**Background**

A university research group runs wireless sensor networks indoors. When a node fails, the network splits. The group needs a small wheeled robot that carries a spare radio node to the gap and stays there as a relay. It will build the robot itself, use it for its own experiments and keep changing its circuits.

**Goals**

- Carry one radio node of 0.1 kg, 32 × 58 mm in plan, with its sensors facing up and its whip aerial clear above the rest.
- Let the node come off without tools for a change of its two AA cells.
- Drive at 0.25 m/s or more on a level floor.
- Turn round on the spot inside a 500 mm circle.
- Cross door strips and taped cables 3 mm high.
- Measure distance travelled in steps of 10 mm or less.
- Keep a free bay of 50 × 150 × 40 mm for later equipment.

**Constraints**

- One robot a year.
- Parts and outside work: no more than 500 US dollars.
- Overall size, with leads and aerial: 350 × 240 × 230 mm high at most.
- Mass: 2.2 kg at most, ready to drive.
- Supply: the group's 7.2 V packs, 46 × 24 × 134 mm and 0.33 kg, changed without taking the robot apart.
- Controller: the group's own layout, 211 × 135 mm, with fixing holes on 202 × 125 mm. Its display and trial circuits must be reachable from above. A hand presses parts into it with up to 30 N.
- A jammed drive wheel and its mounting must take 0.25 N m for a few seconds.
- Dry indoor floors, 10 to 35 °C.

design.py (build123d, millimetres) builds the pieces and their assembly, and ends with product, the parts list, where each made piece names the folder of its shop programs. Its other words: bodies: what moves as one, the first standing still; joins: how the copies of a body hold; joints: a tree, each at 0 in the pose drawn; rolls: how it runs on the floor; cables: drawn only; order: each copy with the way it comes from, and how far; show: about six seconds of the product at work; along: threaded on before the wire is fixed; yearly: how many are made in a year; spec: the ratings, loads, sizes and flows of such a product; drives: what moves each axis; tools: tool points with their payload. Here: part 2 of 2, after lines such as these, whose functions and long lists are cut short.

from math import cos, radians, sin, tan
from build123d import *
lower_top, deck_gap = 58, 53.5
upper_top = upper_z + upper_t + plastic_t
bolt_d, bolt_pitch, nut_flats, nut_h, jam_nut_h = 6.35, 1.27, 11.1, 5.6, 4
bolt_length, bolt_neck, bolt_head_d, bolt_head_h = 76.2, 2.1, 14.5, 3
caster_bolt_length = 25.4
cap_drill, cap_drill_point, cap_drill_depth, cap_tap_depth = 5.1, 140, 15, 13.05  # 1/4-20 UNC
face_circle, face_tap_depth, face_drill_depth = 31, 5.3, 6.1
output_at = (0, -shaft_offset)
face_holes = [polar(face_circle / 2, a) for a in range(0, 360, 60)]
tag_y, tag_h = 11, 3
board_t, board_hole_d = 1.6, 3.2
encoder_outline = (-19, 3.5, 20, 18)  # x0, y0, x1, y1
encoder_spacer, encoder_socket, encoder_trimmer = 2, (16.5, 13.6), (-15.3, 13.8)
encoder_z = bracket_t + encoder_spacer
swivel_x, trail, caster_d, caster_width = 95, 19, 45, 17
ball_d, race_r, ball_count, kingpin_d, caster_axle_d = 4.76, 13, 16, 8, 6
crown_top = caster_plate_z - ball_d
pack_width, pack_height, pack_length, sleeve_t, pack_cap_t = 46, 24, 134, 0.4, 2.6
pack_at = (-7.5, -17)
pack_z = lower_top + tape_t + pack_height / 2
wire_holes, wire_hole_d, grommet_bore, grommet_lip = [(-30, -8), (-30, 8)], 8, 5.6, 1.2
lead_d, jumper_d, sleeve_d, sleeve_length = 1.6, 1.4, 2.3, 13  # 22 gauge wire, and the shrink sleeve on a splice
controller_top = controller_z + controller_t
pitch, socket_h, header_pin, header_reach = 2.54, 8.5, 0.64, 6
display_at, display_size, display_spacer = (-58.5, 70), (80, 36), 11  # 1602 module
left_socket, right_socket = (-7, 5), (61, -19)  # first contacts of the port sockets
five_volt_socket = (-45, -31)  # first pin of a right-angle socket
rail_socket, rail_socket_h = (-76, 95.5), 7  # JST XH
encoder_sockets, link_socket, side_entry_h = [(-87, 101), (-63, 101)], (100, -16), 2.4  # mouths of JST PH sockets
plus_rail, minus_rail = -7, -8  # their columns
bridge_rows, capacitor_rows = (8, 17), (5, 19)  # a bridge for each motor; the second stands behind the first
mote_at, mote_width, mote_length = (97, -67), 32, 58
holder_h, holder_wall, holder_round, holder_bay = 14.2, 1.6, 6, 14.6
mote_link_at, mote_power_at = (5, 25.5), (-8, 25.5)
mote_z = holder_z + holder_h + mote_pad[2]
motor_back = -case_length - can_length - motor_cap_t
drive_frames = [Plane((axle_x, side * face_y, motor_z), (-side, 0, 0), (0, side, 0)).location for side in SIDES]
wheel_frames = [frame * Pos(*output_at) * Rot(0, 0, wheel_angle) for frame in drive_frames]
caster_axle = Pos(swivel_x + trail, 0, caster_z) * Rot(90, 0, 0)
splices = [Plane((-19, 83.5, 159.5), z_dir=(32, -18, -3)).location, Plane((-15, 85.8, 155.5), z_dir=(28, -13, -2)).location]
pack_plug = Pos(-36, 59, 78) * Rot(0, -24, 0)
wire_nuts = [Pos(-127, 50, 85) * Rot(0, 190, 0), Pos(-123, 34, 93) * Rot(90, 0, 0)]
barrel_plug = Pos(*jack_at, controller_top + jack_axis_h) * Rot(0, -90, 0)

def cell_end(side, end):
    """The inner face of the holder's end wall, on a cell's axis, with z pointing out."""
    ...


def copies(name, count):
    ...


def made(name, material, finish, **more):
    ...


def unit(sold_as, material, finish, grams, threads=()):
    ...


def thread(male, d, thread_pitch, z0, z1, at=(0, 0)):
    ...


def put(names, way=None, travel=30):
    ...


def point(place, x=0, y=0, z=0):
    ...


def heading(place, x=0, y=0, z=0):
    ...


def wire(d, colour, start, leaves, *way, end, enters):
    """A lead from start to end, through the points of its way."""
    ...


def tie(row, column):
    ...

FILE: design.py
def bridge_pin(chip, pin, column):
    """A hole in the strip of that pin, so many columns from the gutter; pins 1 to 8 are on the left."""
    return tie(bridge_rows[chip] + 8 - pin, -column) if pin <= 8 else tie(bridge_rows[chip] + pin - 9, column)


def contact(socket, k):
    return (socket[0], socket[1] + k * pitch, controller_top + socket_h)


def jumper(colour, start, *way, end):
    return wire(jumper_d, colour, start, ABOVE, *way, end=end, enters=BELOW)


def link(start, end, height=1.6):
    """A short solid wire that lies low on the breadboard."""
    way = [Vector(start) + (Vector(end) - Vector(start)) * part + Vector(0, 0, height) for part in (0.25, 0.75)]
    return wire(1.1, "white", start, ABOVE, *way, end=end, enters=BELOW)


ABOVE, BELOW, NEAR, FAR, LEFT, RIGHT = (0, 0, 1), (0, 0, -1), (0, -1, 0), (0, 1, 0), (-1, 0, 0), (1, 0, 0)
MOTOR = "geared DC motor 37 mm, 50:1, 7.2 V, 160 rpm, 5 ohm winding, 0.3 N m rated"
WHIP = "whip antenna 916 MHz, jacketed 0.5 mm wire on a right-angle MMCX plug"
CASTER = "swivel castor, 45 mm, plate fitting"
PACK = "NiMH battery pack 7.2 V 3000 mAh, six sub-C cells, with a 4 A resettable fuse"
DISPLAY = "LCD module 1602, 5 V"
HOLDER = "battery holder for two AA cells"
GREEN, BLUE, YELLOW, DARK_RED = "#2aa887", "#2f7fd0", "#f0cf55", "#c8282d"
STEEL, BRIGHT = "mild steel S235", "zinc steel"

pieces = {
    **made("Lower deck", "aluminium 5052-H32", "aluminium"),
    **made("Upper deck", "aluminium 5052-H32", "aluminium"),
    **made("Plastic sheet", "acrylic", "clear"),
    **made("Bolt cap", "acetal (POM)", "white plastic", threads=[thread(False, bolt_d, bolt_pitch, 0, cap_tap_depth)]),
    **made("Standoff", "acetal (POM)", "white plastic"),
    **made("Foot", "acetal (POM)", "white plastic"),
    **made("Motor bracket", "aluminium 5052-H32", "aluminium"),
    **made("Hub", "aluminium 6061-T6", "aluminium"),
    **made("Rim", "PA12", "black plastic"),
    **made("Tyre", "foam", "#3c3c3c foam"),
    **made("Encoder disc", "acetal (POM)", "white plastic"),
    **made("Encoder board", "FR4", "black plastic"),
    **made("Controller board", "FR4", "#1f5c35 plastic"),
    **made("Mote board", "FR4", "#1f5c35 plastic"),
    **made("Sensor board", "FR4", "#1f5c35 plastic"),
    **made("Breadboard pad", "foam", "white foam"),
    **made("Mote pad", "foam", "white foam"),
    **made("Holder clip", "PA12", "black plastic"),
    "Corner bolt": unit("carriage bolt 1/4-20 x 3, short neck", STEEL, BRIGHT, 18, [thread(True, bolt_d, bolt_pitch, 0, bolt_neck - bolt_length)]),
    "Caster bolt": unit("hexagon bolt 1/4-20 x 1", STEEL, BRIGHT, 8, [thread(True, bolt_d, bolt_pitch, 0, -caster_bolt_length)]),
    "Corner nut": unit("hexagon nut 1/4-20", STEEL, BRIGHT, 3.2, [thread(False, bolt_d, bolt_pitch, 0, nut_h)]),
    "Deck nut": unit("jam nut 1/4-20", STEEL, BRIGHT, 2.3, [thread(False, bolt_d, bolt_pitch, 0, jam_nut_h)]),
    "Caster nut": unit("jam nut 1/4-20", STEEL, BRIGHT, 2.3, [thread(False, bolt_d, bolt_pitch, 0, jam_nut_h)]),
    "Bracket screw": {"bought": "ISO7045 M3x10"},
    "Bracket nut": {"bought": "ISO10511 M3"},
    "Face screw": {"bought": "ISO7045 M3x6"},
    "Encoder screw": {"bought": "ISO7380 M3x10"},
    "Disc screw": {"bought": "ISO7380 M3x6"},
    "Wheel screw": {"bought": "ISO4762 M3x6", "finish": "blackened steel"},
    "Set screw": {"bought": "ISO4026 M3x8"},
    "Standoff screw": {"bought": "ISO7045 M3x10"},
    "Foot screw": {"bought": "ISO7045 M3x8"},
    "Board screw": {"bought": "ISO7045 M3x8"},
    "Display screw": {"bought": "ISO7045 M2.5x6"},
    "Thrust washer": unit("nylon shim washer 6.1 x 10 x 0.5", "PA6", "white plastic", 0.03),
    "Encoder spacer": unit("nylon spacer 3.2 x 6 x 2", "PA6", "white plastic", 0.1),
    "Display spacer": unit("hexagon spacer M2.5 x 11", "brass C360", "nickel", 1.2, [thread(False, 2.5, 0.45, 0, display_spacer)]),
    "Grommet": unit("rubber grommet for an 8 mm hole", "rubber", "black rubber", 0.2),
    "Cable tie": unit("cable tie 2.5 x 100", "PA6", "black plastic", 0.1),
    "Gearcase": unit(MOTOR, STEEL, BRIGHT, 68, [thread(False, 3, 0.5, 0, -face_tap_depth, p) for p in face_holes]),
    "Motor can": unit(MOTOR, STEEL, BRIGHT, 63),
    "Motor brush cap": unit(MOTOR, "PA6-GF30", "black plastic", 5),
    "Output shaft": unit(MOTOR, "steel C45", "steel", 8),
    "Caster plate": unit(CASTER, STEEL, BRIGHT, 45),
    "Caster ball": unit(CASTER, "bearing steel 100Cr6", "steel", 0.44),
    "Caster fork": unit(CASTER, STEEL, BRIGHT, 42),
    "Caster axle": unit(CASTER, STEEL, BRIGHT, 6),
    "Caster wheel": unit(CASTER, "PP", "black plastic", 24),
    "Battery pad": unit("hook-and-loop tape 20 x 100, low profile", "PA6", "black plastic", 1),
    "Holder pad": unit("double-sided acrylic tape 6 x 50 x 0.25", "acrylic", "clear", 0.08),
    "Splice sleeve": unit("heat-shrink sleeve 2.4 x 13", "PVC", "black plastic", 0.05),
    "Battery sleeve": unit(PACK, "PVC", "black plastic", 9),
    "Battery cap": unit(PACK, "ABS", "#2a2c2e plastic", 2),
    "Battery cells": unit(PACK, STEEL, "nickel", 312),
    "Battery plug": unit("two-pole battery plug and socket, keyed, 10 A", "PA6", "#d8d8d0 plastic", 4),
    "Wire nut": unit("twist-on wire connector, 22 to 14 AWG", "PP", "#f06a28 plastic", 1),
    "Power jack": unit("barrel jack 5.5 x 2.1, board mount, 5 A", "PBT-GF30", "black plastic", 1.5),
    "Serial socket": unit("DE-9 socket, right angle", "PBT-GF30", "#55585a plastic", 7),
    "Barrel plug": unit("barrel plug 5.5 x 2.1, 5 A", "PVC", "black plastic", 4),
    "Display header": unit("16-way socket strip, 2.54 pitch", "PBT-GF30", "black plastic", 1.2),
    "Display pins": unit("16-way pin strip, 2.54 pitch", "PBT-GF30", "black plastic", 0.8),
    "Display board": unit(DISPLAY, "FR4", "#1f5c35 plastic", 10),
    "Display bezel": unit(DISPLAY, STEEL, BRIGHT, 6),
    "Display glass": unit(DISPLAY, "glass", "#b9c49a plastic", 16),
    "Breadboard": unit("solderless breadboard, 30 rows and one rail, 2 A contacts", "ABS", "white plastic", 32),
    "Bridge chip": unit("SN754410 quadruple half-bridge, DIP-16, 1 A a channel", "bakelite", "black plastic", 1),
    "Bridge capacitor": unit("ceramic capacitor 1 uF 25 V, 2.54 pitch", "bakelite", "#d9b25a plastic", 0.1),
    "Cell holder": unit(HOLDER, "ABS", "black plastic", 7),
    "Holder rivet": unit(HOLDER, "brass C260", "nickel", 0.3),
    "Holder link": unit(HOLDER, "brass C260", "nickel", 0.06),
    "Holder spring": unit(HOLDER, "spring steel", "nickel", 0.2),
    "AA cell": {"bought": "CELL AA"},
    "Stack header": unit("Hirose DF9 connector, 51 contacts", "PPS-GF40", "#eee9dc plastic", 0.6),
    "Stack socket": unit("Hirose DF9 connector, 51 contacts", "PPS-GF40", "#eee9dc plastic", 0.7),
    "Sounder": unit("piezo sounder 14 x 14, 3 V, 4 kHz", "PBT-GF30", "#3a3a3c plastic", 1.5),
    "Antenna jack": unit("MMCX jack, right angle", "brass C360", "gold", 0.5),
    "Antenna plug": unit(WHIP, "brass C360", "gold", 0.8),
    "Antenna insulator": unit(WHIP, "PTFE", "white plastic", 0.03),
    "Antenna wire": unit(WHIP, "copper", "tin", 0.17),
    "Antenna": unit(WHIP, "TPE", "#6e7476 plastic", 0.7),
}

bodies, joints, drives, joins, drive_steps = {"frame": []}, [], [], [], []
for k, (name, frame) in enumerate(zip(("near", "far"), drive_frames)):

    def own(piece, count=1):
        """This drive's copies of a piece."""
        return copies(piece, 2 * count)[k * count : (k + 1) * count]

    def one(piece):
        return own(piece)[0]

    wheel, out, back = f"{name} wheel", heading(frame, z=1), heading(frame, z=-1)
    gearmotor = [*map(one, ("Gearcase", "Motor can", "Motor brush cap", "Output shaft"))]
    bodies[wheel] = [*map(one, ("Output shaft", "Hub", "Set screw", "Encoder disc", "Rim", "Tyre")), *own("Disc screw", 2), *own("Wheel screw", 2)]
    joints.append({"name": wheel, "type": "hinge", "on": "frame", "moves": wheel, "at": point(frame, *output_at), "axis": NEAR})
    # 8.2 mN m/A through 50 to 1 at 72% is 0.29 N m/A, above 0.08 A of idle current: 0.6 A rated and 0.95 A at the peak, which lasts seconds.
    # The bridge drops 1.6 V idling, which leaves 121 rpm; 1.9 V at the rated torque, at 54 rpm; and 2.1 V stalled, at 1 A and 0.27 N m.
    drives.append({"joint": wheel, "by": [one("Gearcase"), one("Output shaft")], "rated": 0.15, "peak": 0.25, "speed": 720, "brake": False})
    joins.append([one("Tyre"), one("Rim"), "glue"])
    # Every screw of a drive is set in threadlocker, which is not drawn
    drive_steps += [
        {"group": f"{name} hub and tyre", "steps": [
            put(one("Hub")),
            put(one("Encoder disc"), back),
            put(own("Disc screw", 2), back),
            put(one("Rim"), out),
            put(own("Wheel screw", 2), out),
            put(one("Tyre"), out),
        ]},
        {"put": gearmotor, "path": [[24 * v for v in back], [0, 0, -60]]},
        put(own("Face screw", 2), out),
        put(own("Encoder spacer", 2), out),
        put(one("Encoder board"), out),
        put(own("Encoder screw", 2), out),
        put(one("Thrust washer"), out),
        put(f"@{name} hub and tyre", out, 50),
        put(one("Set screw"), heading(wheel_frames[k], y=1), 10),
    ]

bodies["caster fork"], bodies["caster wheel"] = ["Caster fork-1", "Caster axle-1"], ["Caster wheel-1"]
joints += [
    {"name": "caster swivel", "type": "hinge", "on": "frame", "moves": "caster fork", "at": (swivel_x, 0, crown_top), "axis": ABOVE},
    {"name": "caster wheel", "type": "hinge", "on": "caster fork", "moves": "caster wheel", "at": point(caster_axle), "axis": NEAR},
]
joins += [
    # Hook-and-loop tape is stuck on by both its backs and parts in the middle: the pack peels off
    *(["Battery pad-1", part, "glue"] for part in ("Lower deck-1", "Battery sleeve-1")),
    # The clip stays on the deck; the mote snaps out of it for a change of cells
    *([strip, part, "glue"] for strip in copies("Holder pad", 3) for part in ("Plastic sheet-1", "Holder clip-1")),
    ["Cell holder-1", "Holder clip-1", "snap"],
    *([strip, part, "glue"] for strip in copies("Breadboard pad", 2) for part in ("Controller board-1", "Breadboard-1")),
    *(["Mote pad-1", part, "glue"] for part in ("Cell holder-1", "Mote board-1")),
    *(["Controller board-1", part, "solder"] for part in ("Power jack-1", "Serial socket-1", "Display header-1")),
    *(["Mote board-1", part, "solder"] for part in ("Stack header-1", "Antenna jack-1")),
    # The sensor board stands on the mote by the grip of its 51 contacts, and pulls off
    *(["Sensor board-1", part, "solder"] for part in ("Stack header-2", "Stack socket-1", "Sounder-1")),
    ["Display pins-1", "Display board-1", "solder"],
    # These are plugged in by hand and held by spring contacts, the MMCX plug by its snap ring
    ["Antenna plug-1", "Antenna jack-1", "press"],
    ["Barrel plug-1", "Power jack-1", "press"],
    *([part, "Breadboard-1", "press"] for part in copies("Bridge chip", 2) + copies("Bridge capacitor", 2)),
]

order = [
    put("Lower deck-1"),
    put(copies("Grommet", 2), ABOVE),
    put(copies("Motor bracket", 2), BELOW),
    put(copies("Bracket screw", 4), BELOW),
    put(copies("Bracket nut", 4), ABOVE),
    *drive_steps,
    put(["Caster plate-1", *copies("Caster ball", ball_count), "Caster fork-1", "Caster axle-1", "Caster wheel-1"], BELOW),
    put(copies("Caster bolt", 4), BELOW),
    put(copies("Caster nut", 4), ABOVE),
    put(copies("Foot", 2), BELOW),
    put(copies("Foot screw", 2), ABOVE),
    put(copies("Corner bolt", 4), BELOW, 80),
    put(copies("Corner nut", 4), ABOVE, 80),
    put("Battery pad-1", ABOVE),
    put(copies("Deck nut", 8)[:4], ABOVE),
    {"group": "upper deck", "steps": [put("Upper deck-1"), put("Plastic sheet-1", ABOVE), put(copies("Standoff", 4), ABOVE), put(copies("Standoff screw", 4), BELOW)]},
    put("@upper deck", ABOVE),
    put(copies("Deck nut", 8)[4:], ABOVE),
    put(copies("Bolt cap", 4), ABOVE),
    {"group": "display", "steps": [put(["Display board-1", "Display bezel-1", "Display glass-1"]), put("Display pins-1", BELOW)]},
    {"group": "controller", "steps": [
        put("Controller board-1"),
        put(["Power jack-1", "Serial socket-1", "Display header-1"], ABOVE),
        put(copies("Display spacer", 4), ABOVE),
        put(copies("Display screw", 8)[:4], BELOW),
        put("@display", ABOVE),
        put(copies("Display screw", 8)[4:], ABOVE),
        put(copies("Breadboard pad", 2), ABOVE),
        put("Breadboard-1", ABOVE),
        put(copies("Bridge chip", 2) + copies("Bridge capacitor", 2), ABOVE),
    ]},
    put("@controller", ABOVE),
    put(copies("Board screw", 4), ABOVE),
    {"group": "radio", "steps": [put("Mote board-1"), put(["Stack header-1", "Antenna jack-1"], ABOVE)]},
    {"group": "sensor head", "steps": [put("Sensor board-1"), put("Stack socket-1", BELOW), put(["Stack header-2", "Sounder-1"], ABOVE)]},
    {"group": "mote", "steps": [
        put(["Cell holder-1", *copies("Holder rivet", 4), "Holder link-1", *copies("Holder spring", 2)]),
        put("Mote pad-1", ABOVE),
        put("@radio", ABOVE),
        put("@sensor head", ABOVE),
        put(["Antenna plug-1", "Antenna insulator-1", "Antenna wire-1", "Antenna-1"], NEAR),
        put(copies("AA cell", 2), BELOW),
    ]},
    put(copies("Holder pad", 3), ABOVE),
    put("Holder clip-1", ABOVE),
    put("@mote", ABOVE, 40),
    # Sleeves, ties, twist-on connectors and the pack's plug go onto the leads as these are laid, and hang on them
    put(copies("Splice sleeve", 2), ABOVE),
    put(copies("Cable tie", 2), BELOW),
    put(copies("Wire nut", 2), LEFT),
    put("Barrel plug-1", LEFT),
    {"put": ["Battery sleeve-1", *copies("Battery cap", 2), "Battery cells-1"], "path": [[0, 0, 5], [0, -160, 0]]},
    put("Battery plug-1", FAR, 60),
]

# Rails
#   7.2 V, 3 A: pack with its own fuse, keyed plug, twist-on connectors, black lead, barrel jack, then the controller's fuse and main switch.
#   Motor rail, 7.2 V, 1.2 A rated and 2 A at a start: from behind that switch, by the red and green pair, to the breadboard's rail and each bridge's pin 8.
#   5 V, 0.4 A: the controller's regulator, for processor, displays and encoders, and by the red jumper for each bridge's pin 16.
#   3 V, 50 mA: two AA cells, through the mote's own fuse and switch, for mote and sensor board.
# Loads and inputs
#   Each motor has a bridge chip of its own, with the channels in pairs for 2 A: 1Y and 2Y to the green lead, 3Y and 4Y to the red.
#   The 5 ohm winding sets the current: 1 A stalled, 1.25 A on a full pack of 8.4 V, and 1.2 A a channel for an instant if reversed at full speed.
#   At the rated torque a chip sheds 0.6 A x 1.9 V + 0.35 W = 1.5 W of the 2.07 W that it may, at 115 C. The tyres slip before a wheel stalls;
#   if one is jammed, the controller's program, still to be written, must switch both drives off after a second without an encoder edge.
#   Near motor: bridge 1, inputs from PWM1 and PWM2. Far motor: bridge 2, inputs from PWM0 and PWM3.
#   Both enables come from port M and are pulled low, so the drives are off during reset. The main switch cuts both drives.
#   Encoders, 5 V, 22 mA each: a black three-core cable each, wired pin for pin, to timer inputs PT0 and PT1.
#   Mote: I2C at 25 kHz, by the grey three-core cable; the controller pulls it up to 5 V, and the mote shifts it to 3 V.
#   Its sockets face each other, so it is not wired pin for pin: controller J10 to mote J3, SCL 1 to 3, ground 2 to 2, SDA 3 to 1.
# Each lead to a JST socket ends in its keyed plug, which is not drawn; a three-core cable is drawn as one cord
tags = [[point(frame, 0, y, motor_back - tag_h) for y in (tag_y, -tag_y)] for frame in drive_frames]
encoder_mouths = [point(frame, encoder_outline[2], encoder_socket[1], encoder_z + board_t + 1.5) for frame in drive_frames]
pack_end, plug_way = pack_at[1] + pack_length / 2, heading(pack_plug, z=1)
mote_end, mote_mouth_z = mote_at[1] + mote_length / 2, mote_z + board_t + 1.5
paired_pins = [(3, 6, 2), (2, 7, 4), (11, 14, 4), (10, 15, 5), (12, 13, 3)]  # from pin, to pin, column
shared_pins = [(1, 1, 4), (9, 9, 4), (16, 16, 5), (13, 12, 2)]
black_lead = [
    (-131, 44, 108), (-137, 34, 115), (-143, 20, 120), (-148, 6, 127), (-149, -5, 134), (-145, -13, 137.5),
]


def through_deck(k, x, y):
    """A lead's way through cable tie and grommet, so far off its middle."""
    return [(wire_holes[k][0] + x, wire_holes[k][1] + y, z) for z in (lower_top - 6.5, lower_top - 2.5, lower_top + 2)]


def spliced(k):
    return [point(splices[k], z=z) for z in (0, sleeve_length / 2, sleeve_length)]


def twin(side):
    return [(x + 0.6 * side, y, z + 0.7 * side) for x, y, z in black_lead]


cables = [
    # pack to its plug, and on to the twist-on connectors
    wire(2, "red", (-15, pack_end, pack_z), FAR, (-18, 57, 70), (-28, 61, 72), end=point(pack_plug, 3, 0, 3), enters=plug_way),
    wire(2, "black", (0, pack_end, pack_z), FAR, (-6, 62, 66), (-22, 64, 62), (-33, 60, 66), end=point(pack_plug, -3, 0, 3), enters=plug_way),
    wire(
        lead_d, "red", point(pack_plug, 3, 0, 24), plug_way,
        (-53, 60, 109), (-80, 60, 107), (-108, 54, 104), (-122, 50, 96),
        end=point(wire_nuts[0], -1, 0, 6), enters=heading(wire_nuts[0], z=1),
    ),
    wire(
        lead_d, GREEN, point(pack_plug, -3, 0, 24), plug_way,
        (-58, 57, 106), (-80, 52, 104), (-104, 46, 98), (-116, 44, 93),
        end=point(wire_nuts[1], 1, 0, 6), enters=NEAR,
    ),
    # black twin lead to the barrel plug
    wire(1.8, "black", point(wire_nuts[0], 1, 0, 6), heading(wire_nuts[0], z=-1), (-128, 49, 96), *twin(-1), end=point(barrel_plug, -0.9, 0, 29), enters=RIGHT),
    wire(1.8, "black", point(wire_nuts[1], -1, 0, 6), FAR, (-126, 40, 97), *twin(1), end=point(barrel_plug, 0.9, 0, 29), enters=RIGHT),
    # motor rail to the breadboard
    wire(
        lead_d, "red", (rail_socket[0] + 1.25, rail_socket[1], controller_top + rail_socket_h), ABOVE,
        (-74, 95, 152), (-64, 88, 157), (-45, 66, 157), (-22, 42, 157), (-7, 17, 160), (5, 7, 154),
        end=tie(7, plus_rail), enters=BELOW,
    ),
    wire(
        lead_d, GREEN, (rail_socket[0] - 1.25, rail_socket[1], controller_top + rail_socket_h), ABOVE,
        (-77, 96, 154), (-69, 92, 161), (-49, 68, 162), (-26, 44, 162), (-9, 24, 160), (2, 11, 153),
        end=tie(9, minus_rail), enters=BELOW,
    ),
    # near motor
    wire(
        lead_d, "red", tags[0][0], FAR,
        (-67, -7, 43), (-60, -9, 27), (-50, -10, 26), (-43, -10, 34), (-33, -11, 41), *through_deck(0, 0.75, -0.82), (-32, -9, 71),
        (-32, -4, 81), (-40, 10, 88), (-51, 30, 92), (-63, 55, 93), (-73, 90, 95), (-78, 105, 107), (-78, 106, 119), (-70, 106, 135),
        (-50, 100, 151), (-30, 87, 155), (-11, 77.5, 155), (11, 69.5, 152), (26.2, 54.75, 147.6), (28, 40, 157), (30, 27, 162),
        (33, 18, 160), (35.3, 12.5, 154),
        end=bridge_pin(0, 11, 2), enters=BELOW,
    ),
    wire(
        lead_d, GREEN, tags[0][1], FAR,
        (-66, -7, 22), (-50, -6, 22), (-41, -6, 31), (-32, -6, 42), *through_deck(0, 0.75, 0.82), (-33, -6, 70), (-35, -2, 80),
        (-42, 12, 87), (-55, 30, 90), (-70, 54, 92), (-84, 90, 95), (-93, 105, 107), (-93, 106, 119), (-83, 112, 137), (-46, 100, 156),
        (-27, 88, 160), *spliced(0), (6, 70, 157), (23.8, 54.75, 147.6), (25, 40, 157), (25.5, 27, 161), (24.5, 16, 158),
        end=bridge_pin(0, 6, 3), enters=BELOW,
    ),
    # far motor
    wire(
        lead_d, "red", tags[1][1], NEAR,
        (-66, 7, 21), (-49, 6, 19), (-38, 6, 27), (-32, 5, 40), *through_deck(1, 0.75, -0.82), (-32, 7, 72), (-35, 12, 85), (-41, 18, 97),
        (-52, 31, 100), (-66, 51, 94), (-75, 70, 89), (-68, 92, 94), (-57, 105, 107), (-57, 106, 119), (-54, 106, 137), (-43, 100, 151),
        (-22, 89, 156), *spliced(1), (9, 77, 154), (28.6, 54.75, 147.6), (37, 44, 154),
        end=bridge_pin(1, 11, 3), enters=BELOW,
    ),
    wire(
        lead_d, GREEN, tags[1][0], NEAR,
        (-67, 7, 42), (-60, 10, 28), (-50, 10, 22), (-40, 8, 29), (-33, 11, 41), *through_deck(1, 0.75, 0.82), (-33, 10, 72), (-37, 14, 85),
        (-43, 20, 96), (-51, 33, 100), (-63, 50, 97), (-72, 70, 93), (-72, 92, 98), (-69, 104, 108), (-69, 107, 119), (-58, 109, 137),
        (-34, 100, 151), (-9, 80, 150.5), (8, 66, 149.5), (21.4, 54.75, 147.6), (21.5, 42, 152),
        end=bridge_pin(1, 6, 3), enters=BELOW,
    ),
    # encoders
    wire(
        2, "black", encoder_mouths[0], RIGHT,
        (-44, -68, 49), (-44, -40, 48), (-38, -21, 35), (-32, -11, 39), (-31, -8, 47), *through_deck(0, -0.88, 0),
        (-35, -10, 72), (-38, 0, 84), (-48, 19, 102),
        (-70, 70, 103), (-84, 98, 105), (-87, 105, 114), (-87, 109, 127),
        end=(*encoder_sockets[0], controller_top + side_entry_h), enters=NEAR,
    ),
    wire(
        2, "black", encoder_mouths[1], LEFT,
        (-100, 68, 49), (-98, 25, 51), (-84, 4, 52), (-55, 1, 48), (-42, 1, 37), (-33, 6, 41), (-31, 8, 45), *through_deck(1, -0.88, 0),
        (-35, 8, 72), (-40, 14, 86),
        (-50, 28, 104), (-62, 70, 102), (-63, 98, 105), (-63, 105, 114), (-63, 109, 127),
        end=(*encoder_sockets[1], controller_top + side_entry_h), enters=NEAR,
    ),
    # PWM inputs
    jumper(BLUE, contact(left_socket, 1), (-4, 11, 151), (6, 19, 159), (17, 28, 154), end=bridge_pin(1, 7, 3)),
    jumper(BLUE, contact(left_socket, 3), (-1, 14, 153), (14, 24, 156), (31, 30, 155), end=bridge_pin(1, 10, 3)),
    jumper(BLUE, contact(left_socket, 5), (2, 15, 149), (19, 8, 154), (33, 7, 153), end=bridge_pin(0, 10, 3)),
    jumper("white", contact(right_socket, 0), (54, -15, 149), (44, -8, 156), (37, -1, 150), (33, 2, 150), (26, 7, 150), end=bridge_pin(0, 7, 2)),
    # enables and signal ground
    jumper("white", contact(right_socket, 1), (55, -12, 148), (47, -4, 153), (40, 4, 151), end=bridge_pin(0, 9, 3)),
    jumper(YELLOW, contact(right_socket, 2), (61, -13, 149), (55, -6, 156), (40, 14, 157), (28, 25, 155), end=bridge_pin(0, 1, 3)),
    jumper(YELLOW, contact(right_socket, 3), (59, -8, 149), (52, 1, 154), (41, 12, 153), end=bridge_pin(0, 12, 2)),
    # links that pair each bridge's outputs, inputs and ground pins
    *(link(bridge_pin(chip, a, column), bridge_pin(chip, b, column)) for chip in (0, 1) for a, b, column in paired_pins),
    # enables, logic supply and ground on to the second bridge
    *(link(bridge_pin(0, a, column), bridge_pin(1, b, column), 3.4) for a, b, column in shared_pins),
    # a staple over the four motor leads, in a row that nothing else uses
    link(tie(27, -5), tie(27, 1), 5),
    # the bridges' supplies; each ground pin on the left has its own wire to the rail
    jumper("white", tie(4, minus_rail), (8, 0, 154), (16, 10, 155), end=bridge_pin(0, 5, 3)),
    jumper("white", tie(3, plus_rail), (14, 0, 153), end=bridge_pin(0, 8, 3)),
    link(tie(bridge_rows[0] + 5, minus_rail), bridge_pin(0, 4, 5)),
    link(tie(bridge_rows[1], plus_rail), bridge_pin(1, 8, 5)),
    *(link(tie(bridge_rows[1] + 8 - pin, minus_rail), bridge_pin(1, pin, 5)) for pin in (4, 5)),
    jumper(YELLOW, tie(1, -3), (24, -7, 152), (35, 2, 151), (40, 20, 152), end=bridge_pin(0, 16, 3)),

    wire(
        jumper_d, DARK_RED, (five_volt_socket[0] + 4, five_volt_socket[1], controller_top + pitch / 2), RIGHT,
        (-33, -29, 132), (-26, -30, 134), (-13, -26, 140), (-7, -27, 147), (-3, -18, 156), (-8, -11, 151), (-13, -18, 141), (-22, -21, 142),
        (-24, -16, 149), (-14, -13, 152), (9, -12, 153),
        end=tie(1, -5), enters=BELOW,
    ),
    # mote: cells to board, and the I2C link
    wire(
        0.9, "red", point(cell_end(-1, 1), z=holder_wall + 0.7), (0, 0.3, 1),
        (88, -35.5, 128), (89, -34.5, 134),
        end=(mote_at[0] + mote_power_at[0] - 0.5, mote_end, mote_mouth_z), enters=NEAR,
    ),
    wire(
        0.9, "black", point(cell_end(1, 1), z=holder_wall + 0.7), (-1, 0.3, 0.5),
        (94, -36, 127), (91, -34, 134),
        end=(mote_at[0] + mote_power_at[0] + 0.5, mote_end, mote_mouth_z), enters=NEAR,
    ),
    wire(
        2, "grey", (mote_at[0] + mote_link_at[0], mote_end, mote_mouth_z), FAR,
        (101, -28, 135),
        end=(*link_socket, controller_top + side_entry_h), enters=FAR,
    ),
]

product = {
    "name": "Two-deck relay robot",
    "yearly": 1,
    "pieces": pieces,
    "bodies": bodies,
    "joins": joins,
    "joints": joints,
    "drives": drives,
    "rolls": {"along": LEFT, "wheels": [["near wheel", "Tyre-1"], ["far wheel", "Tyre-2"], ["caster wheel", "Caster wheel-1"]]},
    "tools": [{"on": "Plastic sheet-1", "at": (*mote_at, upper_top), "payload_kg": 0.1}],
    "cables": cables,
    "order": order,
    "show": [
        {"move": {"roll": 300}, "seconds": 2},
        {"light": True, "seconds": 0.5},
        {"move": {"roll": 250, "caster swivel": 180}, "seconds": 0.8},
        {"move": {"roll": -50}, "seconds": 2},
        {"move": {"roll": 0, "caster swivel": 360}, "seconds": 0.8},
    ],
    "spec": {"grams": 1900, "volts": 7.2, "size": [None, None, 205], "loads": [{"joint": drive["joint"], "newton_metres": drive["peak"]} for drive in drives]},
}
